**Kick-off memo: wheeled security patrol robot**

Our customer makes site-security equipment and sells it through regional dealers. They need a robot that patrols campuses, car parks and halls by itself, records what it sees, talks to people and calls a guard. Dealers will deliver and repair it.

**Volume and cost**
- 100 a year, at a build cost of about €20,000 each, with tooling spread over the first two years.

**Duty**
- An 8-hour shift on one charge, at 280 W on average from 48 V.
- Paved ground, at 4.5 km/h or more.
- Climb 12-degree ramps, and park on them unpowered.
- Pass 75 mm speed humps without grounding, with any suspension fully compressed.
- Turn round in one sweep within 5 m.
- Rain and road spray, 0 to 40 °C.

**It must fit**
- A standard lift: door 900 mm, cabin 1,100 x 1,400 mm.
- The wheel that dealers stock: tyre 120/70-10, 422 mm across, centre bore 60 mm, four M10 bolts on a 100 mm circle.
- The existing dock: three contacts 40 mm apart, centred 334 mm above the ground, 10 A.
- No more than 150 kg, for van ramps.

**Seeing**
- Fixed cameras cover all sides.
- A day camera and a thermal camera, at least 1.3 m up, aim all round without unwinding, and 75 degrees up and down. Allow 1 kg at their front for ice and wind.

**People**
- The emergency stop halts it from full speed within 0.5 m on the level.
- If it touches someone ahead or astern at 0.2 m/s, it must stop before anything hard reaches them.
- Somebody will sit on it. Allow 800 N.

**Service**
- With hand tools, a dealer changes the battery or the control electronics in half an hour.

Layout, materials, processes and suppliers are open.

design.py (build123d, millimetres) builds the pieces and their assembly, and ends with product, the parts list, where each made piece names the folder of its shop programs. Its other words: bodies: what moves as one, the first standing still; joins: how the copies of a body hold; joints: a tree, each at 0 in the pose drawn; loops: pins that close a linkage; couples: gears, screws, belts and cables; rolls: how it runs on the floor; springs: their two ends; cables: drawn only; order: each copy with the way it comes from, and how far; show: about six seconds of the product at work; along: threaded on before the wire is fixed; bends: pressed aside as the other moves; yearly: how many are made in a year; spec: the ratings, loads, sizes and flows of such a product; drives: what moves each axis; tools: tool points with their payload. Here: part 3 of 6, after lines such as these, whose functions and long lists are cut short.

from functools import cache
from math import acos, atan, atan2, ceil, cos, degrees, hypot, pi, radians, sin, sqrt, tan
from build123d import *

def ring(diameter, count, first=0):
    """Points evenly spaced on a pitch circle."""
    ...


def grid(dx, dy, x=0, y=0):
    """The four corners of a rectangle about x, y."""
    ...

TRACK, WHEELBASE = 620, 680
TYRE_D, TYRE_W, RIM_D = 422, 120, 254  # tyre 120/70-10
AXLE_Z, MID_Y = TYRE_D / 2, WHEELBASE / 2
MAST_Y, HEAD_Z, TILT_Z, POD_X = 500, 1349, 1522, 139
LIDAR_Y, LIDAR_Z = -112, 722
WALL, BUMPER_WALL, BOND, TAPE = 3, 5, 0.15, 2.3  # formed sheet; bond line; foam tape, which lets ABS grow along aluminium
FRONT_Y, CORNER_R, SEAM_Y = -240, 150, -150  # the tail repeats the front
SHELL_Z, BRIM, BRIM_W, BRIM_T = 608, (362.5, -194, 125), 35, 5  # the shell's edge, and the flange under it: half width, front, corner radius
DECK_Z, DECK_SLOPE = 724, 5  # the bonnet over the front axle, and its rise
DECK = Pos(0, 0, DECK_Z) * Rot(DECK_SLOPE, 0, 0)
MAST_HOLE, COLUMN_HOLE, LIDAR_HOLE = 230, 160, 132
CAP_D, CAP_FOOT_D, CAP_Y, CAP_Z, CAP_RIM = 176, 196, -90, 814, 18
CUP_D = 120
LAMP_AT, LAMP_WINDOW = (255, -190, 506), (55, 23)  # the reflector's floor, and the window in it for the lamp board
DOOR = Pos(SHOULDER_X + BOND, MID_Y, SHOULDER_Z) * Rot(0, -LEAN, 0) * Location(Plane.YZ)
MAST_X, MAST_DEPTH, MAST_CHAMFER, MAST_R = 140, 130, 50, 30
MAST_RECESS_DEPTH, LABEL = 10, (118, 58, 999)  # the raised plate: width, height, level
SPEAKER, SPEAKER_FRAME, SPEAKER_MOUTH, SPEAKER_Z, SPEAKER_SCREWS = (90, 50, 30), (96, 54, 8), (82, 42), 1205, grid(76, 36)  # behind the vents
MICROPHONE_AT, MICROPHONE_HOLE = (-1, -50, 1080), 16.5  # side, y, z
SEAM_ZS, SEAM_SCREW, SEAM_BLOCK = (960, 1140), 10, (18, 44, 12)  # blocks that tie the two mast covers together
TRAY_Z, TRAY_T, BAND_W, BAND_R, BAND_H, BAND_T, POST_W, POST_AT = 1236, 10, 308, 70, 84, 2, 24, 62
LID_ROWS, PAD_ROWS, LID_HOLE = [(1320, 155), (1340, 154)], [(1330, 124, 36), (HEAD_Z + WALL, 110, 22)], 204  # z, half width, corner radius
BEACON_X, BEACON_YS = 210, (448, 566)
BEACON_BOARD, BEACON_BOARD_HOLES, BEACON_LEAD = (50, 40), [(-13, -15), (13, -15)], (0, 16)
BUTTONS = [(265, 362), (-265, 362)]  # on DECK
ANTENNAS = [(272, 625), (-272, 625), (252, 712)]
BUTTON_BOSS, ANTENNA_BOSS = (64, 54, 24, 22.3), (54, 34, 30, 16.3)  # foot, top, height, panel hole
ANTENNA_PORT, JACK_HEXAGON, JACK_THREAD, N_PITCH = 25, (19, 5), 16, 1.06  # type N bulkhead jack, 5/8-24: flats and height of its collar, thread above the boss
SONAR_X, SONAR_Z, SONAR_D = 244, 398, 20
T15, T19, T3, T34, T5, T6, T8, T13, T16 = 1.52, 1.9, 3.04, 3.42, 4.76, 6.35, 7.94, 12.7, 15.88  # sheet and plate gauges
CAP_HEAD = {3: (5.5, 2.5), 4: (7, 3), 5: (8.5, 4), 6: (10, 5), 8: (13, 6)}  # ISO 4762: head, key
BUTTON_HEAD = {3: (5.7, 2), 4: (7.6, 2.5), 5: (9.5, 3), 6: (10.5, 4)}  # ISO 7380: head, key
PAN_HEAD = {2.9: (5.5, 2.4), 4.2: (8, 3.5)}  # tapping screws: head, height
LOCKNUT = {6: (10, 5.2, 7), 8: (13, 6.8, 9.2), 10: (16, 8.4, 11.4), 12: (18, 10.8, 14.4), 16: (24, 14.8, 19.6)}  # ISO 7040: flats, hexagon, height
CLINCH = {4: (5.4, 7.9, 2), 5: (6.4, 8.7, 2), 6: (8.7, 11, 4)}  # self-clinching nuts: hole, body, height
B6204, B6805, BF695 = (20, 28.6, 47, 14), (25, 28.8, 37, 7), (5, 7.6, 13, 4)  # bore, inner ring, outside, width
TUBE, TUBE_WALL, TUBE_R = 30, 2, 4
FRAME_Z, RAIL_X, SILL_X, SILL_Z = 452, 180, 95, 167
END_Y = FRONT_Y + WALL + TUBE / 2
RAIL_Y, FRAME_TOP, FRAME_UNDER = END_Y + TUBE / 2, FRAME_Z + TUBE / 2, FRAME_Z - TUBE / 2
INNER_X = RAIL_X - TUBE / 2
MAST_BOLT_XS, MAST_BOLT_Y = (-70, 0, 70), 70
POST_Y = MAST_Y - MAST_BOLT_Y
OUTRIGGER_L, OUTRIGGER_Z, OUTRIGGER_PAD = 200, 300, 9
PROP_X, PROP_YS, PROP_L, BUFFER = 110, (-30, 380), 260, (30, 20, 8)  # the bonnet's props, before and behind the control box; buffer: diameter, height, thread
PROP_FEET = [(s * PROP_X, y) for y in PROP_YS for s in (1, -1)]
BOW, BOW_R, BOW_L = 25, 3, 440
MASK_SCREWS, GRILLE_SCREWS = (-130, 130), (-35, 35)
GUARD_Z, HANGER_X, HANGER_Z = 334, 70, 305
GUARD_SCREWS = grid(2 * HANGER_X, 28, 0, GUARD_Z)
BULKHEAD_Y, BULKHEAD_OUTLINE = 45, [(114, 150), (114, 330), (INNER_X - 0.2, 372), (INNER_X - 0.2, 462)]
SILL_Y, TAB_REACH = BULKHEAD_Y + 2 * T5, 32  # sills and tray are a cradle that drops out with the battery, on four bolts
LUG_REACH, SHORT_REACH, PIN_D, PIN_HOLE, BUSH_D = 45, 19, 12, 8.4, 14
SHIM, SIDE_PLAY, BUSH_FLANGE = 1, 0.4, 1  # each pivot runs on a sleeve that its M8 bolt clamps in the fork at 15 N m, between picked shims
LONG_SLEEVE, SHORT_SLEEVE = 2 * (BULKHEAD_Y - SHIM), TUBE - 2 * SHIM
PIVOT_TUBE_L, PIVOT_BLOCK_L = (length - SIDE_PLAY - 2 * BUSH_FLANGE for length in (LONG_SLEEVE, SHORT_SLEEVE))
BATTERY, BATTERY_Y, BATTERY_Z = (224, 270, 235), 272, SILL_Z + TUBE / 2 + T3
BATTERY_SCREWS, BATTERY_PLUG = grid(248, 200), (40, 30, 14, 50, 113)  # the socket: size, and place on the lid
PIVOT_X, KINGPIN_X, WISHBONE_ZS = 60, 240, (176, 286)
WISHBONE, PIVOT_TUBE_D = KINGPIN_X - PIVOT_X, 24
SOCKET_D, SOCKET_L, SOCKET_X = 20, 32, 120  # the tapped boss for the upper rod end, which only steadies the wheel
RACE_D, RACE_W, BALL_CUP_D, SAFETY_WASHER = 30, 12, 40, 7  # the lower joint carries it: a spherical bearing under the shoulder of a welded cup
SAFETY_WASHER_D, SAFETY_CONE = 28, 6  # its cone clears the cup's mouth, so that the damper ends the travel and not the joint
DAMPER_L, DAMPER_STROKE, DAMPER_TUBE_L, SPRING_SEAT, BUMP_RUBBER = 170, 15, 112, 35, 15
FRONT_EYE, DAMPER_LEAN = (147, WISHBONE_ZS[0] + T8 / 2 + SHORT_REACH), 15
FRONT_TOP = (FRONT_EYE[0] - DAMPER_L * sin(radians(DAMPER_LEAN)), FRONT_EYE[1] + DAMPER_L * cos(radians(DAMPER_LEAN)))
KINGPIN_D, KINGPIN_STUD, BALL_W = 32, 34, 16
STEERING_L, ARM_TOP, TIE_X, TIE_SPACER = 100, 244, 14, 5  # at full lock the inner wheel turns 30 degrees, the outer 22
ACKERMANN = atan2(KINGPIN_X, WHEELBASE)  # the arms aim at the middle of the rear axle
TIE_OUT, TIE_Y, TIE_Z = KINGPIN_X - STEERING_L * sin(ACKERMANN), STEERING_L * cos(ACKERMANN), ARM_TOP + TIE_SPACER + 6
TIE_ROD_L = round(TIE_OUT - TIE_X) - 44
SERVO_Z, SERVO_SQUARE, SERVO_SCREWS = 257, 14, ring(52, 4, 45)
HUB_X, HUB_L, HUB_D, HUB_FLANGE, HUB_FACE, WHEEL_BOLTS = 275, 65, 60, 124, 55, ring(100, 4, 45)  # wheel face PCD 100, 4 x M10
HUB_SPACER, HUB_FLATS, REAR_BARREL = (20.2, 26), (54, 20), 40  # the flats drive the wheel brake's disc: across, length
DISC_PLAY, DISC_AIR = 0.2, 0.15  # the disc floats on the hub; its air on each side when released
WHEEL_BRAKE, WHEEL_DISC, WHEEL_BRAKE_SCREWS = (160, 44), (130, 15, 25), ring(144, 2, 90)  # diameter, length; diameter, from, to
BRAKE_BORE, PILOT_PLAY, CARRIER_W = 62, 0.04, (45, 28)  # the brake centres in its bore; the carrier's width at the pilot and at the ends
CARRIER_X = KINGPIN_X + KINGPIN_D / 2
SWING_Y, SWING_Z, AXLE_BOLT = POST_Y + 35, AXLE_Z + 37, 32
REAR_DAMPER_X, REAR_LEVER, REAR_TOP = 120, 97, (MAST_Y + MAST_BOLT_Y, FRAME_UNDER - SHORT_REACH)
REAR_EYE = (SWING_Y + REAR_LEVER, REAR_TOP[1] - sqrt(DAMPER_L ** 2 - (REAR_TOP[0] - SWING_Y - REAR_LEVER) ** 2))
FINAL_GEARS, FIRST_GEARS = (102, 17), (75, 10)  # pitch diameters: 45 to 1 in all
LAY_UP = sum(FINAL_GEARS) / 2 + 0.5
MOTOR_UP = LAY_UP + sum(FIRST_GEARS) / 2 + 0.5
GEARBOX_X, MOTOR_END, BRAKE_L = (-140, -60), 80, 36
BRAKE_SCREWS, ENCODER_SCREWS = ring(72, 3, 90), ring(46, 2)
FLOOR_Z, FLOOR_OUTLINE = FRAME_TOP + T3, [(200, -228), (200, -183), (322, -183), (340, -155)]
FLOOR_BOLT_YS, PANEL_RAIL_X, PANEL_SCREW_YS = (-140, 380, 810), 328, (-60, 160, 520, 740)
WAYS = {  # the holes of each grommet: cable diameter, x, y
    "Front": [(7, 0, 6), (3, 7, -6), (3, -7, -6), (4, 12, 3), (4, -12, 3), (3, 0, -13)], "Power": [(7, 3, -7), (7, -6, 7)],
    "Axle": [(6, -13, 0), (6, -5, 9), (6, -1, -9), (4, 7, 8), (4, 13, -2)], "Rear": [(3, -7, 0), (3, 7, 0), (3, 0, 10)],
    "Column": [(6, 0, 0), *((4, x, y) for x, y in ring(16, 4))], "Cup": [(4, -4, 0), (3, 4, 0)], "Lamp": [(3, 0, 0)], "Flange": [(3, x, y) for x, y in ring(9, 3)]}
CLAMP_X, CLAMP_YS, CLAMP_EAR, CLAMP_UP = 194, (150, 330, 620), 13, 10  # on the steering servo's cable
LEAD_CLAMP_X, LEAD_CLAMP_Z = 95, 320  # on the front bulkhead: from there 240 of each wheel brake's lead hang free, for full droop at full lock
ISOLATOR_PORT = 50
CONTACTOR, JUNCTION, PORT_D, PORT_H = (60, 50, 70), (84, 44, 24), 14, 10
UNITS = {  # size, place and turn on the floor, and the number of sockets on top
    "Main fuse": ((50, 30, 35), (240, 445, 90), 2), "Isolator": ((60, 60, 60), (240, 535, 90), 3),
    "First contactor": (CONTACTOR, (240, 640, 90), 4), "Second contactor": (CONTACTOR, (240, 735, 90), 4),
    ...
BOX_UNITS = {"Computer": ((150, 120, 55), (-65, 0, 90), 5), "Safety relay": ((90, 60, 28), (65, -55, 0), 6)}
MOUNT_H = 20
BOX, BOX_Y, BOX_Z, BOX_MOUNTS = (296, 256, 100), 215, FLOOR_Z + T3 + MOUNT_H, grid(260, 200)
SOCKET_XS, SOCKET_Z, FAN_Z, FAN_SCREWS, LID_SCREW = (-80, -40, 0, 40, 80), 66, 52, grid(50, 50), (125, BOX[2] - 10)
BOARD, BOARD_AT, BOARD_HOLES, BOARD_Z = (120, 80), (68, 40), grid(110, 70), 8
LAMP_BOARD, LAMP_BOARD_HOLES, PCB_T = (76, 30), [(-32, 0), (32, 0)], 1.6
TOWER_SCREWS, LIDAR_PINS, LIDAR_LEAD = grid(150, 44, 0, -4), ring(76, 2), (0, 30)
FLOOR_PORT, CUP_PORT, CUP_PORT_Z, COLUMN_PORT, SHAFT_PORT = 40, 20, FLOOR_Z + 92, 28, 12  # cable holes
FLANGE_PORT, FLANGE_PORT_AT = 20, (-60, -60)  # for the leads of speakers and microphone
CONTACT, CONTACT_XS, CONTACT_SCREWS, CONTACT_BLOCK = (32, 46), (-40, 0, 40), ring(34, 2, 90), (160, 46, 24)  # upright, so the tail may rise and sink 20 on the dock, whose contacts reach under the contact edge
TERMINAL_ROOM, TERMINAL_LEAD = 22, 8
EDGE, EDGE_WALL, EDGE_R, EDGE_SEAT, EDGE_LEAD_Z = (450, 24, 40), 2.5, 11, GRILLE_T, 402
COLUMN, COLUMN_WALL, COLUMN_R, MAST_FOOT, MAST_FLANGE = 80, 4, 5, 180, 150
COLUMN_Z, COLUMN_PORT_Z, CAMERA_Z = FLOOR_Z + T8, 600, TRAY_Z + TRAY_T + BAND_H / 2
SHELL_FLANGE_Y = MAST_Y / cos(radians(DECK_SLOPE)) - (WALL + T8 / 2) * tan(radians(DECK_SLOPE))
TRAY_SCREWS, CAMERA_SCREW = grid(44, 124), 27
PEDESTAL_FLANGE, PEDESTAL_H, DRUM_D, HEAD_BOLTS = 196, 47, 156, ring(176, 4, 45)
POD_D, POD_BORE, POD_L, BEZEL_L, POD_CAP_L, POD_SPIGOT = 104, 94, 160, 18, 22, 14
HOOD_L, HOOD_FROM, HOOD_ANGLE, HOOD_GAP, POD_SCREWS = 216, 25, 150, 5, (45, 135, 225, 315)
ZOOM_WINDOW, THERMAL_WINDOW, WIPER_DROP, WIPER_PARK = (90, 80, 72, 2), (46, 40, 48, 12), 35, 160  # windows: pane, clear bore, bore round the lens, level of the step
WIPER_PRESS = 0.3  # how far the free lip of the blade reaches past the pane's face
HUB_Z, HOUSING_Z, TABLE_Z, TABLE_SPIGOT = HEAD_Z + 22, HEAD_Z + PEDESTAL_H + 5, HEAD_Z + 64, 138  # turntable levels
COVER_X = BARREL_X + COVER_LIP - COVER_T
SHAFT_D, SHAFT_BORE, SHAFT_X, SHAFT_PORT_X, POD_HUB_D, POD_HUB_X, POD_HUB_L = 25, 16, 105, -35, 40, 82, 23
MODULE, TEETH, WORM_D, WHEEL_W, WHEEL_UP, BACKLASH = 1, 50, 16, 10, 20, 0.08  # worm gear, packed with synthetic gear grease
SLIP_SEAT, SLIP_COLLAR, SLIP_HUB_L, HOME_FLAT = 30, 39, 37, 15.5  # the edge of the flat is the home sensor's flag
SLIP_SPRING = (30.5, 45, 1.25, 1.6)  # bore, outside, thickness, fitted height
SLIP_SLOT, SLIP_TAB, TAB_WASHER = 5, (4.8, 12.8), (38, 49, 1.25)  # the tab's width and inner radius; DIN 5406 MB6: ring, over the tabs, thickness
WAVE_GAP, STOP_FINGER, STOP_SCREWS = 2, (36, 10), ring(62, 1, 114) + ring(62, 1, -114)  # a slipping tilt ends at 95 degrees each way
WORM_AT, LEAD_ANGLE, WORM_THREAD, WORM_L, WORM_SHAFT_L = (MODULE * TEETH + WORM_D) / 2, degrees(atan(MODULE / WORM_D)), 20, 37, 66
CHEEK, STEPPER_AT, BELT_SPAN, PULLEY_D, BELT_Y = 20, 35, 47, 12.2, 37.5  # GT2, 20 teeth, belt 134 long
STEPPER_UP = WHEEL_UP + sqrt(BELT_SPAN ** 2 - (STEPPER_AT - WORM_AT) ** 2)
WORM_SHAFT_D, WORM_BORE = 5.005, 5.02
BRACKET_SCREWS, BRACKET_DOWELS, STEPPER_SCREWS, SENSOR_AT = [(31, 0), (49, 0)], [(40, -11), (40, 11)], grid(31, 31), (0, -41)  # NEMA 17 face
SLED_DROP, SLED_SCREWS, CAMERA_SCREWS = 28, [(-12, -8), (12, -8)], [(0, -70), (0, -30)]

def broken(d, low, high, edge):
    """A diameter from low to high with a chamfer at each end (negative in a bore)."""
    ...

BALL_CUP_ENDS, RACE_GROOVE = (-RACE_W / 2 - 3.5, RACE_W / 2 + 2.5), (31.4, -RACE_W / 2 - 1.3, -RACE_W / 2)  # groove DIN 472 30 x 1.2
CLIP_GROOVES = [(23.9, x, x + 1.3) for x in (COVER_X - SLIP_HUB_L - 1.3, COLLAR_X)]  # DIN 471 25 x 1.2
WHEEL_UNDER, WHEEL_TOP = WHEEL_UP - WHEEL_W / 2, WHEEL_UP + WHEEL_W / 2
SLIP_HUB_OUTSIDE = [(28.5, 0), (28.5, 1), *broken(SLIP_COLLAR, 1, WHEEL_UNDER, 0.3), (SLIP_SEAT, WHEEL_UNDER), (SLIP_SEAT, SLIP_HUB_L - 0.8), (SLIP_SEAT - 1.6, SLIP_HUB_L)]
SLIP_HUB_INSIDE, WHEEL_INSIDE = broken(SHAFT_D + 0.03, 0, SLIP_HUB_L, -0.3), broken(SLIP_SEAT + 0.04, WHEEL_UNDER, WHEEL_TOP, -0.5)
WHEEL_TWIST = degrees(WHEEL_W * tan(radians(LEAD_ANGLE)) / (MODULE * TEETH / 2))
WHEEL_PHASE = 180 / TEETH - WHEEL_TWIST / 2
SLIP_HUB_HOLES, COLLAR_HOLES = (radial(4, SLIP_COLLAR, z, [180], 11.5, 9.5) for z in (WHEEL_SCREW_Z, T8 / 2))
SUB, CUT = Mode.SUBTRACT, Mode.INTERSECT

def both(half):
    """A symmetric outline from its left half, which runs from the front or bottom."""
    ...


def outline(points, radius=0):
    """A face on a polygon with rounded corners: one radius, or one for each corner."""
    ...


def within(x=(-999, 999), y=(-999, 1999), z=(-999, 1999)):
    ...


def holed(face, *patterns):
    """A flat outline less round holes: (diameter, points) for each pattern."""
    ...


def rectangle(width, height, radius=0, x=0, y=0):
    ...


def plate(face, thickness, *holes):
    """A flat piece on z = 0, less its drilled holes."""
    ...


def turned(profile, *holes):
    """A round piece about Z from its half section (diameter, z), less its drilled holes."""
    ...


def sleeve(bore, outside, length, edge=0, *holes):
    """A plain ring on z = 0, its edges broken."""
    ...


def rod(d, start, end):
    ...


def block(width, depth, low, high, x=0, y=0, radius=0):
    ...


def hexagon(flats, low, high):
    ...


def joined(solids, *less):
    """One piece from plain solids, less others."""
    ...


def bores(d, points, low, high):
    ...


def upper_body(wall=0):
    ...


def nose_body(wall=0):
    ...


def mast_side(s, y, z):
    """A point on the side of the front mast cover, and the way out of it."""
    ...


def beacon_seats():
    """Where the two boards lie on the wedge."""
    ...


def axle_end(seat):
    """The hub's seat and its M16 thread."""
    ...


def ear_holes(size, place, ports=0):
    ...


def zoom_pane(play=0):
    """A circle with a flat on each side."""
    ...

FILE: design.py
def make_worm_shaft():  # ground to k5
    return turned([(0, 0), *broken(WORM_SHAFT_D, 0, WORM_SHAFT_L, 0.4), (0, WORM_SHAFT_L)])

def make_worm_wheel():
    pitch = MODULE * TEETH / 2
    involute = lambda r: tan(a := acos(min(pitch * cos(radians(20)) / r, 1))) - a
    flank = [(r, (pi * MODULE / 2 - BACKLASH) / 2 / pitch + involute(pitch) - involute(r)) for r in (pitch - 1.25 * MODULE, pitch - 0.2 * MODULE, pitch + MODULE)]
    tooth = [*((r, -a) for r, a in flank), *reversed(flank)]
    rims = [Wire.make_polygon([(r * cos(t := a + 2 * pi * k / TEETH + radians(turn)), r * sin(t), z) for k in range(TEETH) for r, a in tooth])
            for turn, z in ((0, WHEEL_UNDER), (WHEEL_TWIST, WHEEL_TOP))]
    with BuildPart() as part:
        add(Solid.make_loft(rims, ruled=True))
        add(turned([(0, WHEEL_UNDER), *WHEEL_INSIDE, (0, WHEEL_TOP)]), mode=SUB)
    return part.part


def slip_slot():
    return rectangle(16, SLIP_SLOT, 0, SHAFT_D / 2)


def make_slip_hub():
    with BuildPart() as part:
        add(turned([*SLIP_HUB_OUTSIDE, *reversed(SLIP_HUB_INSIDE)], *SLIP_HUB_HOLES))
        add(within(y=(-SLIP_COLLAR, -HOME_FLAT), z=(0, WHEEL_UNDER - 2)), mode=SUB)
        extrude(Pos(0, 0, WHEEL_TOP - 1) * slip_slot(), SLIP_HUB_L, mode=SUB)
    return part.part


def keyed_ring(outside):
    """A ring on the slip hub, with a tab in its slot."""
    width, radius = SLIP_TAB
    with BuildSketch(mode=Mode.PRIVATE) as sketch:
        Circle(outside / 2)
        Circle(SLIP_SEAT / 2 + 0.1, mode=SUB)
        add(rectangle(4, width, 0, radius + 2))
    return sketch.face()


def make_pressure_washer():
    return plate(keyed_ring(SLIP_SPRING[1]), T15)


def make_controller_board():
    return plate(holed(rectangle(*BOARD), (3.2, BOARD_HOLES)), PCB_T)


def make_lamp_board():
    return plate(holed(rectangle(*LAMP_BOARD), (3.2, LAMP_BOARD_HOLES)), PCB_T)


def make_beacon_board():
    return plate(holed(rectangle(*BEACON_BOARD), (3.2, BEACON_BOARD_HOLES)), PCB_T)


# ---------------------------------------------------------------- bought: standard parts
def stepped(*steps, bore=0):
    """A round part from (diameter, from, to) steps."""
    return turned([(bore, steps[0][1]), *((d, z) for d, low, high in steps for z in (low, high)), (bore, steps[-1][2])])


@cache
def make_cap_screw(d, length):
    head, key = CAP_HEAD[d]
    return joined([stepped((d, -length, 0), (head, 0, d))], hexagon(key, 0.45 * d, d))


@cache
def make_button_screw(d, length):
    head, key = BUTTON_HEAD[d]
    return joined([turned([(0, -length), (d, -length), (d, 0), (head, 0), (head, 0.08 * d), (0.85 * head, 0.3 * d), (0.8 * d + 0.2, 0.55 * d), (0, 0.55 * d)])], hexagon(key, 0.2 * d, d))


@cache
def make_tapping_screw(d, length):
    head, height = PAN_HEAD[d]
    screw = turned([(0, -length), (0.2 * d, -length), (d, 0.8 * d - length), (d, 0), (head, 0), (head, 0.6 * height), (0.65 * head, height), (0, height)])
    return joined([screw], block(d, 0.8, height / 2, height), block(0.8, d, height / 2, height))


@cache
def make_set_screw(d, length):
    return joined([turned([(0, -length), (0.75 * d, -length), (d, 0.12 * d - length), (d, 0), (0, 0)])], hexagon(d / 2, -0.45 * d, 0))


def make_sunk_screw(d, length):
    return joined([turned([(0, -length), (d, -length), (d, -0.62 * d), (2.24 * d, 0), (0, 0)])], hexagon(BUTTON_HEAD[d][1], -0.42 * d, 0))


def make_wheel_bolt():
    return joined([stepped((10, -25, 0)), hexagon(16, 0, 6.4)])


@cache
def make_locknut(d):
    flats, body, height = LOCKNUT[d]
    with BuildPart() as part:
        add(turned([(d, 0), (flats, 0), (1.16 * flats, 0.1 * d), (1.16 * flats, body - 0.1 * d), (0.94 * flats, body), (0.8 * flats, height), (d, height)]))
        add(hexagon(flats + 0.02, 0, height), mode=CUT)
    return part.part


def make_thin_nut(d, flats, height):
    return joined([hexagon(flats, 0, height)], rod(d, (0, 0, 0), (0, 0, height)))


def make_clinch_nut(d):
    shank, body, height = CLINCH[d]
    return stepped((shank, -0.9, 0), (body, 0, height), bore=d)


def make_slotted_nut(d, outside):  # KM5 and KM6
    return joined([sleeve(d, outside, 7)], *(block(5, 5, 0, 7, x, y) for x, y in ring(outside + 1, 4)))


def make_tab_washer():  # one of its tabs is bent up into a slot of the nut once the clutch is set
    inner, outside, thickness = TAB_WASHER
    tabs = [Rot(0, 0, 360 * k / 13) * within((-2, 2), (inner / 2 - 1, outside / 2 if k else 22), (0, thickness)) for k in range(13)]
    return joined([plate(keyed_ring(inner), thickness), *tabs, within((-2, 2), (22 - thickness, 22), (0, 4))])


def make_disc_spring():
    bore, outside, thickness, height = SLIP_SPRING
    return turned([(outside - 2, 0), (outside, 0), (outside, thickness), (bore + 2, height), (bore, height), (bore, height - thickness)])


def make_wave_washer():
    return sleeve(SHAFT_D + 0.4, 31, WAVE_GAP)


def make_inner_ring(bearing):
    return sleeve(bearing[0], bearing[1], bearing[3])


def make_outer_ring(bearing):
    _, inner, d, width = bearing
    land = d - (inner - bearing[0])
    return turned([(inner + 0.1, 0.3), (land, 0.3), (land, 0), *broken(d, 0, width, 0.4), (land, width), (land, width - 0.3), (inner + 0.1, width - 0.3)])


def make_flanged_ring():
    return stepped((15, 0, 1), (BF695[2], 1, BF695[3]), bore=BF695[1] + 0.1)


def make_lip_seal(shaft, d, width):
    return turned([(shaft + 1, 0), *broken(d + 0.3, 0, width, 0.4), (d - 4, width), (d - 4, 2), (shaft + 4, 2), (shaft + 4, width - 2), (shaft - 0.1 * (d - shaft), width - 2), (shaft - 0.1 * (d - shaft), 2)])


def make_o_ring(bore, cord=2):
    with BuildPart() as part:
        Torus((bore + cord) / 2, cord / 2)
    return part.part


def make_circlip():
    return joined([sleeve(CLIP_GROOVES[0][0], 30, 1.2)], block(8, 3, 0, 2, 14))


def make_race_circlip():
    return joined([sleeve(25.4, RACE_GROOVE[0], 1.2)], block(5.5, 8, 0, 2, 0, 14))


def make_pivot_bush():
    return stepped((BUSH_D + 0.06, -8, 0), (20, 0, BUSH_FLANGE), bore=PIN_D)


def make_key(size, length):
    with BuildPart() as part:
        with BuildSketch(Plane.YZ):
            SlotOverall(length, size, rotation=90)
        extrude(amount=size)
    return part.part


def make_rod_end_ball(bore, ball, width):
    with BuildPart() as part:
        Sphere(ball / 2)
        Box(ball, ball, width, mode=CUT)
        Cylinder(bore / 2, width, mode=SUB)
    return part.part


def make_ball_joint_body():  # ISO 12240-4, M12 male
    return joined([turned([(0, -5.4), (25, -5.4), *broken(32, -6, 6, 1.5), (25, 5.4), (0, 5.4)]), rod(11.9, (-12, 0, 0), (-21, 0, 0)), rod(12, (-21, 0, 0), (-54, 0, 0))], Solid.make_sphere(11.15))


def make_ball_race():
    return joined([turned([(0, -RACE_W / 2), *broken(RACE_D, -RACE_W / 2, RACE_W / 2, 0.5), (0, RACE_W / 2)])], Solid.make_sphere(11.15))


def make_safety_washer():  # wider than the cup's shoulder, so a worn ball can't drop the corner
    return turned([(12.2, 0), (16, 0), (SAFETY_WASHER_D, SAFETY_CONE), (SAFETY_WASHER_D, SAFETY_WASHER), (12.2, SAFETY_WASHER)])


def make_tie_rod_end():  # ISO 12240-4, M8 female
    shank = Rot(0, -90, 0) * joined([turned([(0, 9), (8, 9), (12.5, 18), (12.5, 31), (0, 31)]), hexagon(14, 31, 36)])
    return joined([turned([(0, -4.5), *broken(22, -4.5, 4.5, 1), (0, 4.5)]), shank], Solid.make_sphere(7.97), rod(8, (-20, 0, 0), (-36, 0, 0)))


# ---------------------------------------------------------------- bought: running gear
def make_tyre():
    r, w, bead = TYRE_D / 2, TYRE_W / 2, RIM_D / 2
    side = [(bead - 3, 46), (bead + 13, 46), (bead + 14, 51), (bead + 45, w + 1), (r - 5, w - 9)]
    with BuildPart() as part:
        with BuildSketch(Plane.XZ):
            add(outline([*((x, -z) for x, z in side), (r, -9), (r, 9), *reversed(side)], (0, 0, 0, 50, 20, 0, 0, 20, 50, 0, 0, 0)))
            add(outline([(bead - 4, -38), (bead + 45, -52), (r - 13, -42), (r - 13, 42), (bead + 45, 52), (bead - 4, 38)]), mode=SUB)
            with Locations(*((r, z) for z in (-29, -11, 11, 29))):
                Rectangle(13, 4, mode=SUB)
        revolve(axis=Axis.Z)
        add([Rot(0, 0, 9 * k + 2 * s) * within((r - 12, r), (-1.5, 1.5), sorted((s * 35, s * w))) for k in range(40) for s in (1, -1)], mode=SUB)
    return part.part


def make_rim():
    face = HUB_X + HUB_FACE - TRACK / 2
    barrel = [(RIM_D - 8, 36), (RIM_D - 8, -51), (RIM_D + 26, -51), (RIM_D + 26, -46), (RIM_D, -46), (RIM_D, 46), (RIM_D + 26, 46), (RIM_D + 26, 51), (RIM_D - 8, 51), (RIM_D - 14, 44)]
    wheel = turned([(HUB_D + 0.2, face), (130, face), *barrel, (130, face + 10), (HUB_D + 0.2, face + 10)])
    window = Solid.extrude(outline([(72, -14), (112, -32), (112, 32), (72, 14)], 7), (0, 0, 60))
    valve = rod(8, (RIM_D / 2 - 2, 0, 5), (RIM_D / 2 - 34, 0, 45))
    return joined([joined([wheel], *(Rot(0, 0, 45 * k) * window for k in range(8)), *bores(11, WHEEL_BOLTS, 0, 60)), valve & stepped((RIM_D - 2, 0, 60))])


def damper_eye(z):
    return rod(26, (0, (SIDE_PLAY - SHORT_SLEEVE) / 2, z), (0, (SHORT_SLEEVE - SIDE_PLAY) / 2, z)), rod(PIN_D, (0, -TUBE, z), (0, TUBE, z))


def make_damper_tube():
    eye, pin = damper_eye(0)
    return joined([eye, stepped((16, 8, SPRING_SEAT - 5), (50, SPRING_SEAT - 5, SPRING_SEAT), (28, SPRING_SEAT, DAMPER_TUBE_L))], pin,
                  stepped((20, 72 - DAMPER_STROKE, 80 + DAMPER_STROKE), (10.1, 80 + DAMPER_STROKE, DAMPER_TUBE_L)))


def make_damper_rod():
    (eye, pin), seat = damper_eye(DAMPER_L), DAMPER_L - SPRING_SEAT
    return joined([eye, stepped((19.9, 72, 80), (10, 80, seat), (50, seat, seat + 5), (16, seat + 5, DAMPER_L - 8))], pin)


def make_road_spring():
    return sleeve(34, 46, DAMPER_L - 2 * SPRING_SEAT)


def make_steering_servo():
    return joined([stepped((40, -3, 0), (60, 0, 70)), block(60, 60, 70, 165, radius=8)], stepped((20.1, -3, 30)), *bores(5, SERVO_SCREWS, 0, 10))


def make_steering_shaft():
    seat = ARM_TOP - SERVO_Z
    return joined([block(SERVO_SQUARE - 0.04, SERVO_SQUARE - 0.04, seat - 15.5, seat, radius=1.5), stepped((20, seat, 29.9))], stepped((5, seat - 15.5, seat - 2)))


def make_transaxle_case():
    """Along its half shafts (z), with the motor toward +x."""
    (low, high), end = GEARBOX_X, HUB_X - 2
    with BuildPart() as part:
        with BuildSketch(Plane.XY.offset(low)):
            SlotCenterPoint((MOTOR_UP / 2, 0), (0, 0), 120)
        extrude(amount=high - low)
        add(stepped((58, -end, 30 - end), (40, 30 - end, end - 30), (58, end - 30, end)))
        pad = SWING_Z - TUBE / 2 - AXLE_Z
        add([within((pad - 14, pad), (-45, 45), (s * RAIL_X - TUBE / 2, s * RAIL_X + TUBE / 2)) for s in (1, -1)])
        with BuildSketch(Plane.XY.offset(low + 8)):
            SlotCenterPoint((MOTOR_UP / 2, 0), (0, 0), 110)
        extrude(amount=high - low - 16, mode=SUB)
        add(stepped((40, -end, 7 - end), (47, 7 - end, 21 - end), (30, 21 - end, end - 21), (47, end - 21, end - 7), (40, end - 7, end)), mode=SUB)
        add([rod(12.1, (LAY_UP, 0, low + 2), (LAY_UP, 0, high - 2)), rod(20, (MOTOR_UP, 0, high - 9), (MOTOR_UP, 0, high))], mode=SUB)
        add([rod(8, (pad - 14, y, z), (pad, y, z)) for y, z in grid(2 * AXLE_BOLT, 2 * RAIL_X)], mode=SUB)
    return part.part


def half_shaft(*inner):
    seal = HUB_X - 9
    shaft = turned([(0, inner[0][1]), *((d, z) for d, *ends in inner for z in ends), (20, inner[-1][2]), (20, seal), (25, seal), (25, HUB_X), *((min(d, 19.98), z) for d, z in axle_end(HUB_X)), (0, HUB_X + HUB_L + 26)])
    return joined([shaft], Pos(6.5, 0, HUB_X + HUB_L / 2) * make_key(6, 32))


def make_long_half_shaft():
    return half_shaft((30, GEARBOX_X[1] - 19.8, GEARBOX_X[1] - 9))


def make_short_half_shaft():
    """With the differential cage and the final wheel."""
    return half_shaft((40, 20 - GEARBOX_X[1], 100), (76, 100, 112), (FINAL_GEARS[0], 112, 130))


def make_layshaft():
    low, high = GEARBOX_X
    return stepped((12, low + 2.1, low + 9), (FINAL_GEARS[1], low + 9, high - 26), (FIRST_GEARS[0], high - 26, high - 10), (12, high - 10, high - 2.1))


def make_drive_stator():
    start = GEARBOX_X[1]
    case = stepped((118, start, start + 10), (104, start + 10, MOTOR_END - 14), (110, MOTOR_END - 14, MOTOR_END), bore=14.1)
    return joined([case], stepped((58, start + 20, MOTOR_END - 20)), *bores(4, BRAKE_SCREWS, MOTOR_END - 12, MOTOR_END))


def make_drive_rotor():
    start = GEARBOX_X[1]
    rotor = stepped((FIRST_GEARS[1], start - 27, start - 9), (14, start - 9, start + 21), (56, start + 21, MOTOR_END - 21), (14, MOTOR_END - 21, MOTOR_END + BRAKE_L), (8, MOTOR_END + BRAKE_L, MOTOR_END + BRAKE_L + 14))
    return joined([rotor], within((6, 9), z=(MOTOR_END + 1, 999)))


def make_brake_body():
    return joined([sleeve(18, 87, BRAKE_L)], stepped((62, 4.9, 12.1)), *bores(4.5, BRAKE_SCREWS, 0, BRAKE_L), *bores(3, ENCODER_SCREWS, BRAKE_L - 6, BRAKE_L))


def make_brake_disc():
    return joined([stepped((60, 5, 12))], rod(14, (0, 0, 0), (0, 0, 20)) & within((-9, 6)))


def make_wheel_brake():
    (d, length), (lining, low, high) = WHEEL_BRAKE, WHEEL_DISC
    return joined([sleeve(BRAKE_BORE, d, length, 0.5)], stepped((lining + 2, low - DISC_AIR, high + DISC_AIR)), *bores(8, WHEEL_BRAKE_SCREWS, 0, 16))


def make_wheel_brake_disc():
    return joined([stepped(WHEEL_DISC)], stepped((HUB_D, 0, HUB_L)) & within((-HUB_FLATS[0] / 2, HUB_FLATS[0] / 2)))


def make_encoder_body():
    return joined([stepped((54, 0, 2), (38, 2, 20))], stepped((12, 0, 3), (28, 3, 16)), *bores(3.4, ENCODER_SCREWS, 0, 2))


def make_encoder_disc():
    return stepped((14, 3.1, 11), (27.8, 11, 13), bore=8)


# ---------------------------------------------------------------- bought: electrics and sensors
def make_battery():
    width, length, height = BATTERY
    a, b, rise, x, y = BATTERY_PLUG
    return joined([block(width, length - 1, 0, height, radius=6), block(width + 44, length - 40, 0, 3), block(a, b, height, height + rise, x, y, 2)], *bores(6.6, BATTERY_SCREWS, 0, 3))


def port_points(size, count):
    """The sockets on a unit's top, in one row or two."""
    rows = 1 if 25 * count <= size[0] else 2
    return [(size[0] * ((k // rows + 0.5) / ceil(count / rows) - 0.5), size[1] * ((k % rows + 0.5) / rows - 0.5)) for k in range(count)]


def make_unit(size, place, ports=0, fins=0):
    """A cased unit with two mounting ears, and its sockets on top."""
    length, width, height = size
    grooves = [block(length, width / fins / 2, height - 8, height, 0, width * ((k + 1) / fins - 0.5)) for k in range(fins - 1)]
    case = joined([block(length, width, 0, height, radius=3), block(length + 26, min(width - 8, 30), 0, 2, radius=5)], *bores(4.5, ear_holes(size, (0, 0, 0)), 0, 2), *grooves)
    return joined([case, *bores(PORT_D, port_points(size, ports), height - 9, height + PORT_H)])


def make_isolator():  # its knob comes through the floor, where a hand reaches it in the left rear wheel arch
    return joined([make_unit(*UNITS["Isolator"]), stepped((ISOLATOR_PORT - 1, -6, 0)), block(8, ISOLATOR_PORT - 4, -22, -6, radius=3)])


def make_speaker():
    width, height, depth = SPEAKER
    with BuildPart() as part:
        extrude(holed(rectangle(width, height, 6), (3.4, SPEAKER_SCREWS)), 2, dir=(0, 0, 1))
        with BuildSketch(Plane.XY.offset(2)):
            SlotOverall(*SPEAKER_MOUTH)
        extrude(amount=14, taper=30)
        add(stepped((40, 16, depth)))
        with BuildSketch():
            SlotOverall(*(size - 2 for size in SPEAKER_MOUTH))
        extrude(amount=12, taper=40, mode=SUB)
    return part.part


def make_microphone():
    return turned([(0, -22), (16, -22), (16, 0), (28, 0), (28, 4), (22, 9), (14, 9), (14, 8), (0, 8)])


def make_blanking_plug():
    return stepped((MICROPHONE_HOLE + 0.4, -6, 0), (20, 0, 1))


def make_fan():
    frame = joined([block(60, 60, 0, 15, radius=4)], stepped((57, 0, 15)), *bores(4.5, FAN_SCREWS, 0, 15))
    return joined([frame, stepped((26, 0, 15)), *(Rot(0, 0, 45 * k) * block(58, 3, 12, 15) for k in range(4))])


def make_rubber_mount():
    return joined([stepped((20, 0, MOUNT_H))], stepped((6, 0, 7.5)), stepped((6, MOUNT_H - 7.5, MOUNT_H)))


def make_bonnet_buffer():
    d, height, depth = BUFFER
    return joined([stepped((d, 0, height))], stepped((8, 0, depth + 1)))


def make_outrigger_pad():
    plug = TUBE - 2 * TUBE_WALL + 0.6
    return joined([block(TUBE, TUBE, 0, OUTRIGGER_PAD, radius=TUBE_R), block(plug, plug, -14, 0, radius=3)])


def make_grommet(name, port=FLOOR_PORT, wall=T3):
    return joined([stepped((port + 3, -wall - 2, -wall), (port, -wall, 0), (port + 6, 0, 2))], *(rod(d, (x, y, -wall - 2), (x, y, 2)) for d, x, y in WAYS[name]))


def make_cable_clamp(d=7):
    return joined([block(12, 10, 0, CLAMP_UP + 6), block(CLAMP_EAR + 5, 10, 0, 2, (CLAMP_EAR + 5) / 2)], rod(d, (0, -5, CLAMP_UP), (0, 5, CLAMP_UP)), *bores(4.5, [(CLAMP_EAR, 0)], 0, 2))


def make_lid_seal():
    return stepped((LID_HOLE, -WALL, 0), (LID_HOLE + 6, 0, 2), bore=PEDESTAL_FLANGE - 2)


def make_cup_seal():
    with BuildPart() as part:
        add(Pos(0, LIDAR_Y) * stepped((LIDAR_HOLE + 0.6, SHELL_Z, LIDAR_Z), bore=CUP_D - 0.6))
        add(upper_body(), mode=CUT)
        add(upper_body(2 * WALL), mode=SUB)
    return part.part


def make_nose_trim():
    with BuildPart() as part:
        add(Pos(0, LIDAR_Y) * stepped((LIDAR_HOLE + 0.6, SHELL_Z + 20, CAP_Z), bore=CUP_D + 1))
        add(nose_body(), mode=CUT)
        add(nose_body(WALL), mode=SUB)
    return part.part


def make_contact_edge():
    """A hollow rubber bar with a round nose, a thick foot and closed ends."""
    length, width, height = EDGE
    half, room = width / 2 - BOND, width / 2 - BOND - EDGE_WALL
    with BuildPart() as part:
        extrude(Plane.YZ * outline(both([(half, 0), (half, height)]), (0, EDGE_R, EDGE_R, 0)), length / 2, both=True)
        extrude(Plane.XZ * outline(both([(length / 2, 0), (length / 2, height + 1)]), (0, EDGE_R, EDGE_R, 0)), width, both=True, mode=CUT)
        extrude(Plane.YZ * outline(both([(room, 3 * EDGE_WALL), (room, height - EDGE_WALL)]), EDGE_R - EDGE_WALL), length / 2 - EDGE_R, both=True, mode=SUB)
    return part.part


def make_ring_lug():
    return joined([stepped((10, 0, 1)), block(4, TERMINAL_LEAD, 0, 1, 0, -TERMINAL_LEAD / 2), *bores(5, [(0, -TERMINAL_LEAD)], 0, 16)], stepped((5.3, 0, 1)))


def make_shaft_grommet():
    return stepped((SHAFT_PORT + 0.4, -3.5, 0), (SHAFT_PORT + 3, 0, 1), bore=SHAFT_PORT - 2.5)


def make_panel_socket():
    return stepped((20, -12, 0), (26, 0, 3), (22, 3, 24))


def make_lidar_base():
    return joined([turned([(0, 0), *broken(109, 0, 16, 2), (0, 16)])], stepped((6, 0, 10)), *bores(4.1, LIDAR_PINS, 0, 6))


def make_lidar_window():
    return stepped((100, 16, 56), (103, 56, 72))


def make_band_camera():
    return joined([block(2 * CAMERA_SCREW + 12, 36, 0, 2, radius=4), block(38, 38, 2, 82, radius=4), stepped((24, 82, 104))], *bores(4.5, ring(2 * CAMERA_SCREW, 2), 0, 2))


def make_antenna():  # its skirt covers the jack's nut
    with BuildPart() as part:
        add(stepped((26, 0, 96)))
        fillet(part.edges().sort_by(Axis.Z)[-1], 11)
        add(stepped((23, 0, 4), (16, 4, JACK_THREAD)), mode=SUB)
    return part.part


def make_antenna_jack():
    across, collar = JACK_HEXAGON
    return joined([stepped((9, -24, -WALL), (16, -WALL, JACK_THREAD)), hexagon(across, -WALL - collar, -WALL)])


def make_stop_body():
    return joined([stepped((22, -20, 0), (29.5, 0, 11))], stepped((18.1, -5, 11)))


def make_stop_head():
    return turned([(0, 0), (18, 0), (18, 17), (32, 20), (40, 30), (40, 36), (34, 39), (0, 39)])


def make_stop_contacts():
    return joined([block(28, 34, -47, -14, radius=5)], stepped((22, -20, -14)))


def make_start_button():
    return turned([(0, -35), (22, -35), (22, 0), (44, 0), (44, 4), (36, 8), (0, 9)])


def make_sonar():
    return stepped((SONAR_D + 0.6, -22, 0), (23, 0, 1.5))


# ---------------------------------------------------------------- bought: head
def make_stepper():
    return joined([block(42.3, 42.3, -34, 0, radius=5), stepped((22, 0, 2))], stepped((22.2, -28, -6), (5.1, -6, 2)), *bores(3, STEPPER_SCREWS, -5, 0))


def make_stepper_rotor():
    return stepped((22, -27.9, -6.1), (5, -6.1, 24))


def make_pulley():
    return joined([stepped((16, -11.5, -3.5), (PULLEY_D, -3.5, 3.5), (16, 3.5, 4.5), bore=WORM_BORE)], rod(3, (0, 0, -7.5), (9, 0, -7.5)))


def make_belt():
    with BuildPart() as part:
        with BuildSketch():
            SlotCenterPoint((BELT_SPAN / 2, 0), (0, 0), PULLEY_D + 2)
            SlotCenterPoint((BELT_SPAN / 2, 0), (0, 0), PULLEY_D, mode=SUB)
        extrude(amount=3, both=True)
    return part.part


def make_slip_ring_body():
    return joined([stepped((12.4, -20, 0), (20, 0, 2))], stepped((9.1, -16, -2), (6.1, -2, 2)))


def make_slip_ring_rotor():
    return stepped((9, -15.9, -2.1), (6, -2.1, 6))


def make_home_sensor():
    return joined([block(12, 26, 0, 2, 0, 7), block(12, 12, 2, 12, 0, 14)], stepped((4.5, 0, 2)))


def make_pod_camera(lens):
    """In the frame of its sled, with a socket on each side of its rear end."""
    return joined([block(48, 100, T3, T3 + 2 * SLED_DROP, 0, -66, 3), block(62, 10, T3 + SLED_DROP - 5, T3 + SLED_DROP + 5, 0, -24),
                   rod(lens, (0, -116, T3 + SLED_DROP), (0, -156, T3 + SLED_DROP))], *bores(4, CAMERA_SCREWS, T3, T3 + 7))


def make_zoom_window():
    return plate(holed(zoom_pane(), (6, [(0, -WIPER_DROP)])), 3)


def make_wiper_drive():
    return joined([stepped((12, -34, 0), (5.9, 0, 4))], stepped((3.1, -10, 4)))


def make_wiper_arm():
    return joined([stepped((3, -9.9, 4.5), (9, 4.5, 9)), block(50, 3, 6, 8, 27)])


def make_wiper_blade():  # the glass bends its lip aside
    return joined([block(40, 2, 4.5, 6, 32), block(40, 0.8, 3 - WIPER_PRESS, 4.5, 32)])


# ---------------------------------------------------------------- places
X, Y, Z, SIDES = Vector(1, 0, 0), Vector(0, 1, 0), Vector(0, 0, 1), (1, -1)


def along(point, z_dir, x_dir=None):
    return Location(Plane(point, x_dir=x_dir, z_dir=z_dir))


def spots(frames, points, z=0, down=False):
    """Places on a pattern of points in each frame, upright or upside down."""
    return [f * Pos(x, y, z) * Rot(180 * down, 0, 0) for f in frames for x, y in points]


def up(frames, *levels):
    return [f * Pos(0, 0, z) for f in frames for z in levels]


def flipped(frames, z):
    return spots(frames, [(0, 0)], z, True)


def facing(frames, half):
    """Two places back to back about each frame."""
    return [f * Rot(0, turn, 0) * Pos(0, 0, half) for f in frames for turn in (0, 180)]


def at(places, piece):
    return [place * piece for place in places]


HALVES = [Rot(0, 0, 0), Rot(0, 0, 180)]
ENDS = [Pos(0, 0), Pos(0, WHEELBASE) * Rot(0, 0, 180)]
MAST, FLOOR, CONTROL, TOWER = Pos(0, MAST_Y), Pos(0, 0, FLOOR_Z), Pos(0, BOX_Y, BOX_Z), Pos(0, LIDAR_Y)
MAST_HALVES = [MAST * h for h in HALVES]
CRADLE_BOLTS = [along((s * SILL_X, BULKHEAD_Y + T5, SILL_Z + TAB_REACH), Y, -X) for s in SIDES] + [along((s * SILL_X, POST_Y, SILL_Z - TUBE / 2), -Z, -X) for s in SIDES]
OUTRIGGERS = [along((s * INNER_X, POST_Y - TUBE, OUTRIGGER_Z), X * s, Z) for s in SIDES]
FLOOR_BOLTS = [Pos(s * RAIL_X, y) for s in SIDES for y in FLOOR_BOLT_YS]
MAST_BOLTS = spots(MAST_HALVES, [(x, MAST_BOLT_Y) for x in MAST_BOLT_XS])
AXLE_BOLTS = spots([Pos(0, WHEELBASE, SWING_Z)], grid(2 * RAIL_X, 2 * AXLE_BOLT))
PROPS, BOW_SEATS = ([Pos(x, y, DECK_Z + y * tan(radians(DECK_SLOPE)) - (WALL + TAPE + BOW) / cos(radians(DECK_SLOPE))) for x, y in points]  # under the bows
                    for points in (PROP_FEET, [(s * PROP_X, sum(PROP_YS) / 2) for s in SIDES]))
BOWS = [seat * Rot(DECK_SLOPE, 0, 0) * Rot(0, 0, 90) for seat in BOW_SEATS]
WISHBONES = [h * Pos(PIVOT_X, 0, z) for h in HALVES for z in WISHBONE_ZS]
KNUCKLES = [h * Pos(KINGPIN_X, 0, AXLE_Z) for h in HALVES]
HUBS = [along((s * HUB_X, y, AXLE_Z), X * s, Z) for y in (0, WHEELBASE) for s in SIDES]
AXLE, HALF_SHAFTS = along((0, WHEELBASE, AXLE_Z), X, Z), up(HUBS[2:], -HUB_X)
TIE_ENDS = [Pos(s * x, TIE_Y, TIE_Z) * Rot(0, 0, 90 - 90 * s * way) for s in SIDES for x, way in ((TIE_X, -1), (TIE_OUT, 1))]
# Pins: z along the pin toward its head, y away from the feet of its lugs
FRONT_EYES, FRONT_TOPS = ([along((s * x, 0, z), -Y, X) for s in SIDES] for x, z in (FRONT_EYE, FRONT_TOP))
REAR_EYES = [along((s * REAR_DAMPER_X, *REAR_EYE), -X * s, Z * s) for s in SIDES]
REAR_TOPS = [along((s * REAR_DAMPER_X, *REAR_TOP), X * s, -Y * s) for s in SIDES]
SWING_PINS = [along((s * RAIL_X, SWING_Y, SWING_Z), X * s, -Z * s) for s in SIDES]
SHORT_PINS = FRONT_EYES + REAR_EYES + REAR_TOPS + SWING_PINS
LONG_PINS = [along(w.position, -Y, X) for w in WISHBONES] + FRONT_TOPS
REAR_RAKE = (REAR_TOPS[0].position - REAR_EYES[0].position).normalized()
DAMPERS = [Pos(e.position) * Rot(0, -s * DAMPER_LEAN, 0) for s, e in zip(SIDES, FRONT_EYES)] + [along(e.position, REAR_RAKE, X.cross(REAR_RAKE)) for e in REAR_EYES]
LOWER_BALLS, UPPER_BALLS = (spots(WISHBONES[k::2], [(WISHBONE, 0)]) for k in (0, 1))
CARRIERS = up(HUBS[:2], CARRIER_X - HUB_X)
LEAD_CLAMPS = [along((s * LEAD_CLAMP_X, -BULKHEAD_Y - T5, LEAD_CLAMP_Z), -Y, -X * s) for s in SIDES]
GRILLES = [e * along((0, FRONT_Y - 2 * BOND - BUMPER_WALL, 0), -Y, X) for e in ENDS]
GUARDS = [e * along((0, FRONT_Y + WALL, 0), -Y, X) for e in ENDS]
CONTACTS = spots([GUARDS[1] * Pos(0, GUARD_Z, WALL)], [(u, 0) for u in CONTACT_XS], CONTACT_BLOCK[2])
LAMPS = [e * along((s * LAMP_AT[0], *LAMP_AT[1:]), -Y, X) * Pos(0, 0, -WALL - PCB_T) for e in ENDS for s in SIDES]

BEACONS = [DECK * Pos(s * BEACON_X, y, BOND) * Rot(0, 0, 90 - 90 * s) for y in BEACON_YS for s in SIDES]
BEACON_BOARDS = [wedge * seat for wedge in up(BEACONS, TRAY_T + BOND) for seat in beacon_seats()]
DOORS = [e * DOOR for e in ENDS]
BUTTON_SEATS, ANTENNA_SEATS = spots([DECK], BUTTONS, BOND + BUTTON_BOSS[2]), spots([DECK], ANTENNAS, BOND + ANTENNA_BOSS[2])
BOX_ENDS = [CONTROL * along((0, s * (BOX[1] / 2 + 2 * T19), 0), Y * s, X * -s) for s in (-1, 1)]
BOX_SOCKETS = spots(BOX_ENDS, [(x, SOCKET_Z) for x in SOCKET_XS])
FANS = [CONTROL * h * along((BOX[0] / 2 + 2 * T19, 0, FAN_Z), X, Y) for h in HALVES]
CONTROLLER = CONTROL * Pos(*BOARD_AT, BOARD_Z)
SPEAKERS = [m * along((0, MAST_RECESS_DEPTH + WALL + BOND + SPEAKER_FRAME[2] - MAST_DEPTH, SPEAKER_Z), Y, -X) for m in MAST_HALVES]
MICROPHONE, BLANK = (m * along(*mast_side(*MICROPHONE_AT)) for m in MAST_HALVES)
FLANGE_GROMMET = DECK * Pos(0, SHELL_FLANGE_Y, -WALL) * Pos(*FLANGE_PORT_AT)
BAND_CAMERAS = [MAST * Rot(0, 0, a) * along((COLUMN / 2, 0, CAMERA_Z), X, Y) for a in range(0, 360, 90)]
SEAM_SCREWS = [m * along(*mast_side(s, -SEAM_SCREW, z)) for m in MAST_HALVES for s in SIDES for z in SEAM_ZS]
PEDESTAL, HOUSING = MAST * Pos(0, 0, HEAD_Z), MAST * Pos(0, 0, TILT_Z)
COVERS = [HOUSING * along((s * COVER_X, 0, 0), X * s, Z) for s in SIDES]
WORM_DRIVES = [MAST * Pos(0, 0, TABLE_Z) * Rot(0, 0, 90), HOUSING * along((COVER_X, 0, 0), -X, Z)]
WORM_WHEELS = [d * Rot(0, 0, WHEEL_PHASE) for d in WORM_DRIVES]
WORMS = [d * along((WORM_AT, 0, WHEEL_UP), Y, X) for d in WORM_DRIVES]
STEPPERS = [d * along((STEPPER_AT, CHEEK, STEPPER_UP), Y, X) for d in WORM_DRIVES]
PULLEYS = up(WORMS, BELT_Y) + up(STEPPERS, BELT_Y - CHEEK)
PODS = [HOUSING * along((s * POD_X, 0, 0), -Y, X) for s in SIDES]
POD_TUBES, POD_ENDS = [PODS[0] * Rot(0, 180, 0), PODS[1]], facing(PODS, POD_L / 2)
HOOD_POSTS, POD_FIXINGS = ([e * Rot(0, 0, a) * along((POD_D / 2, 0, -4.5), X) for e in POD_ENDS for a in pair] for pair in (POD_SCREWS[:2], POD_SCREWS[2:]))
POD_HUBS = [HOUSING * along((s * POD_HUB_X, 0, 0), X * s, -Y) for s in SIDES]
SLEDS = [HOUSING * Pos(s * POD_X, POD_L / 2 - POD_SPIGOT, -SLED_DROP - T3) for s in SIDES]
WIPER = POD_ENDS[2] * Pos(0, -WIPER_DROP, BEZEL_L - 3)


def stand(x, y, angle):
    return Pos(x, y) * Rot(0, 0, angle)


def unit_place(name):
    return FLOOR * stand(*UNITS[name][1]) if name in UNITS else CONTROL * Pos(0, 0, T19) * stand(*BOX_UNITS[name][1])


PLACES = {
    # frame
    "Rail": [along((s * RAIL_X, RAIL_Y, FRAME_Z), Y, Z) for s in SIDES],
    "End tube": [e * along((-RAIL_X - TUBE / 2, END_Y, FRAME_Z), X, Y) for e in ENDS],
    "Cross tube": [along((-INNER_X, y, z), X, -Z) for y, z in (*((s * (BULKHEAD_Y + T5 + TUBE / 2), FRAME_Z) for s in SIDES), (REAR_EYE[0] - SHORT_REACH - TUBE / 2, SWING_Z))],
    "Mast tube": [along((-INNER_X, MAST_Y + s * MAST_BOLT_Y, FRAME_Z), X, Z) for s in SIDES],
    "Post": [Pos(s * RAIL_X, POST_Y, SILL_Z - TUBE / 2) for s in SIDES],
    "Cradle tube": [along((-INNER_X, POST_Y, SILL_Z), X, Z)],
    "Outrigger": OUTRIGGERS,
    "Outrigger pad": up(OUTRIGGERS, OUTRIGGER_L),
    "Sill": [along((s * SILL_X, SILL_Y, SILL_Z), Y, -Z) for s in SIDES],
    "Sill tab": CRADLE_BOLTS,
    "Sill bolt": up(CRADLE_BOLTS[:2], T5),
    "Cradle bolt": up(CRADLE_BOLTS[2:], T5),
    "Cradle nut": flipped(CRADLE_BOLTS[:2], -T5) + flipped(CRADLE_BOLTS[2:], -TUBE),
    "Crush sleeve": up(MAST_BOLTS, FRAME_UNDER) + up(CRADLE_BOLTS[2:], -TUBE) + up(AXLE_BOLTS, -TUBE / 2),
    "Small sleeve": spots(GUARDS, [(x, FRAME_Z) for x in MASK_SCREWS + GRILLE_SCREWS] + GUARD_SCREWS, -TUBE) + up(FLOOR_BOLTS, FRAME_UNDER),
    "Hanger": [e * along((s * HANGER_X, END_Y, HANGER_Z), Z, Y) for e in ENDS for s in SIDES],
    "Bulkhead": facing([along((0, 0, 0), Y, -X)], BULKHEAD_Y),
    "Servo plate": [Pos(0, 0, SERVO_Z - T5)],
    "Battery tray": [Pos(0, BATTERY_Y, BATTERY_Z - T3)],
    "Lug": facing(SWING_PINS, TUBE / 2),
    "Short lug": facing(FRONT_EYES + REAR_EYES + REAR_TOPS, TUBE / 2),
    # suspension
    "Lower wishbone": up(WISHBONES[::2], -T8 / 2),
    "Upper wishbone": up(WISHBONES[1::2], -T6 / 2),
    "Pivot tube": up(LONG_PINS[:4], -PIVOT_TUBE_L / 2),
    "Rod end socket": [w * along((SOCKET_X, 0, 0), X, Z) for w in WISHBONES[1::2]],
    "Trailing arm": [along((s * RAIL_X, SWING_Y + 25, SWING_Z), Y, Z) for s in SIDES],
    "Pivot block": [p * Pos(0, 5, -PIVOT_BLOCK_L / 2) * Rot(0, 0, 90) for p in SWING_PINS],
    "Pivot bush": facing(LONG_PINS[:4], PIVOT_TUBE_L / 2) + facing(SWING_PINS, PIVOT_BLOCK_L / 2),
    "Long sleeve": up(LONG_PINS, -LONG_SLEEVE / 2),
    "Short sleeve": up(SHORT_PINS, -SHORT_SLEEVE / 2),
    "Pivot shim": facing(LONG_PINS, LONG_SLEEVE / 2) + facing(SHORT_PINS, SHORT_SLEEVE / 2),
    "Long pin": up(LONG_PINS, BULKHEAD_Y + T5),
    "Short pin": up(SHORT_PINS, TUBE / 2 + T5),
    "Pin nut": flipped(LONG_PINS, -BULKHEAD_Y - T5) + flipped(SHORT_PINS, -TUBE / 2 - T5),
    "Ball joint body": UPPER_BALLS,
    "Ball joint ball": UPPER_BALLS,
    "Ball joint nut": [w * along((SOCKET_X + SOCKET_L, 0, 0), X, Z) for w in WISHBONES[1::2]],
    "Ball cup": LOWER_BALLS,
    "Lower joint race": LOWER_BALLS,
    "Lower joint ball": LOWER_BALLS,
    "Race circlip": up(LOWER_BALLS, RACE_GROOVE[1] + 0.05),
    "Safety washer": flipped(LOWER_BALLS, -BALL_W / 2),
    "Damper tube": DAMPERS,
    "Damper rod": DAMPERS,
    "Road spring": up(DAMPERS, SPRING_SEAT),
    "Bump rubber": flipped(DAMPERS, DAMPER_L - SPRING_SEAT),
    "Damper spacer": facing(FRONT_TOPS, (SHORT_SLEEVE - SIDE_PLAY / 2) / 2),
    # steering
    "Kingpin": KNUCKLES,
    "Stub axle": up(HUBS[:2], KINGPIN_X - HUB_X),
    "Steering arm": [Pos(s * KINGPIN_X, 0, ARM_TOP - T8) * Rot(0, 0, s * degrees(ACKERMANN)) for s in SIDES],
    "Kingpin nut": [p for low, high in zip(LOWER_BALLS, UPPER_BALLS) for p in up([high], BALL_W / 2) + flipped([low], -BALL_W / 2 - SAFETY_WASHER)],
    "Steering servo": [Pos(0, 0, SERVO_Z)],
    "Steering shaft": [Pos(0, 0, SERVO_Z)],
    "Servo screw": spots([Pos()], SERVO_SCREWS, SERVO_Z - T5, True) + flipped([Pos()], ARM_TOP - T16 - 2),
    "Drop arm": [Pos(0, 0, ARM_TOP - T16)],
    "End washer": [Pos(0, 0, ARM_TOP - T16 - 2)],
    "Tie rod end": TIE_ENDS,
    "Tie rod ball": TIE_ENDS,
    "Tie rod": [along((s * (TIE_X + TIE_OUT + TIE_ROD_L) / 2, TIE_Y, TIE_Z), X * s) for s in SIDES],
    "Tie rod nut": [e * along((-36, 0, 0), -X, Z) for e in TIE_ENDS],
    "Tie rod spacer": up(TIE_ENDS, -6 - TIE_SPACER),
    "Inner tie screw": up(TIE_ENDS[::2], 6),
    "Outer tie screw": up(TIE_ENDS[1::2], 6),
    "Tie screw nut": [e * Pos(0, 0, ARM_TOP - arm - TIE_Z) * Rot(180, 0, 0) for e, arm in zip(TIE_ENDS, 2 * (T16, T8))],
    # wheels and drive
    "Front hub": HUBS[:2],
    "Rear hub": HUBS[2:],
    "Hub outer ring": up(HUBS[:2], 0, HUB_L - B6204[3]),
    "Hub inner ring": up(HUBS[:2], 0, HUB_L - B6204[3]),
    "Hub spacer": up(HUBS[:2], B6204[3]),
    "Brake carrier": CARRIERS,
    "Wheel brake": up(CARRIERS, T13),
    "Wheel brake disc": up(CARRIERS, T13),
    "Wheel brake screw": spots(CARRIERS, WHEEL_BRAKE_SCREWS, 0, True),
    "Axle washer": up(HUBS, HUB_L),
    "Axle nut": up(HUBS, HUB_L + 3),
    "Hub key": spots(HUBS[2:], [(6.5, 0)], HUB_L / 2),
    "Rim": up(HUBS, TRACK / 2 - HUB_X),
    "Tyre": up(HUBS, TRACK / 2 - HUB_X),
    "Wheel bolt": spots(HUBS, WHEEL_BOLTS, HUB_FACE + 10),
    "Transaxle case": [AXLE],
    "Long half shaft": HALF_SHAFTS[:1],
    "Short half shaft": HALF_SHAFTS[1:],
    "Layshaft": [AXLE * Pos(LAY_UP, 0)],
    "Axle outer ring": up(HUBS[2:], -23),
    "Axle inner ring": up(HUBS[2:], -23),
    "Axle seal": up(HUBS[2:], -9),
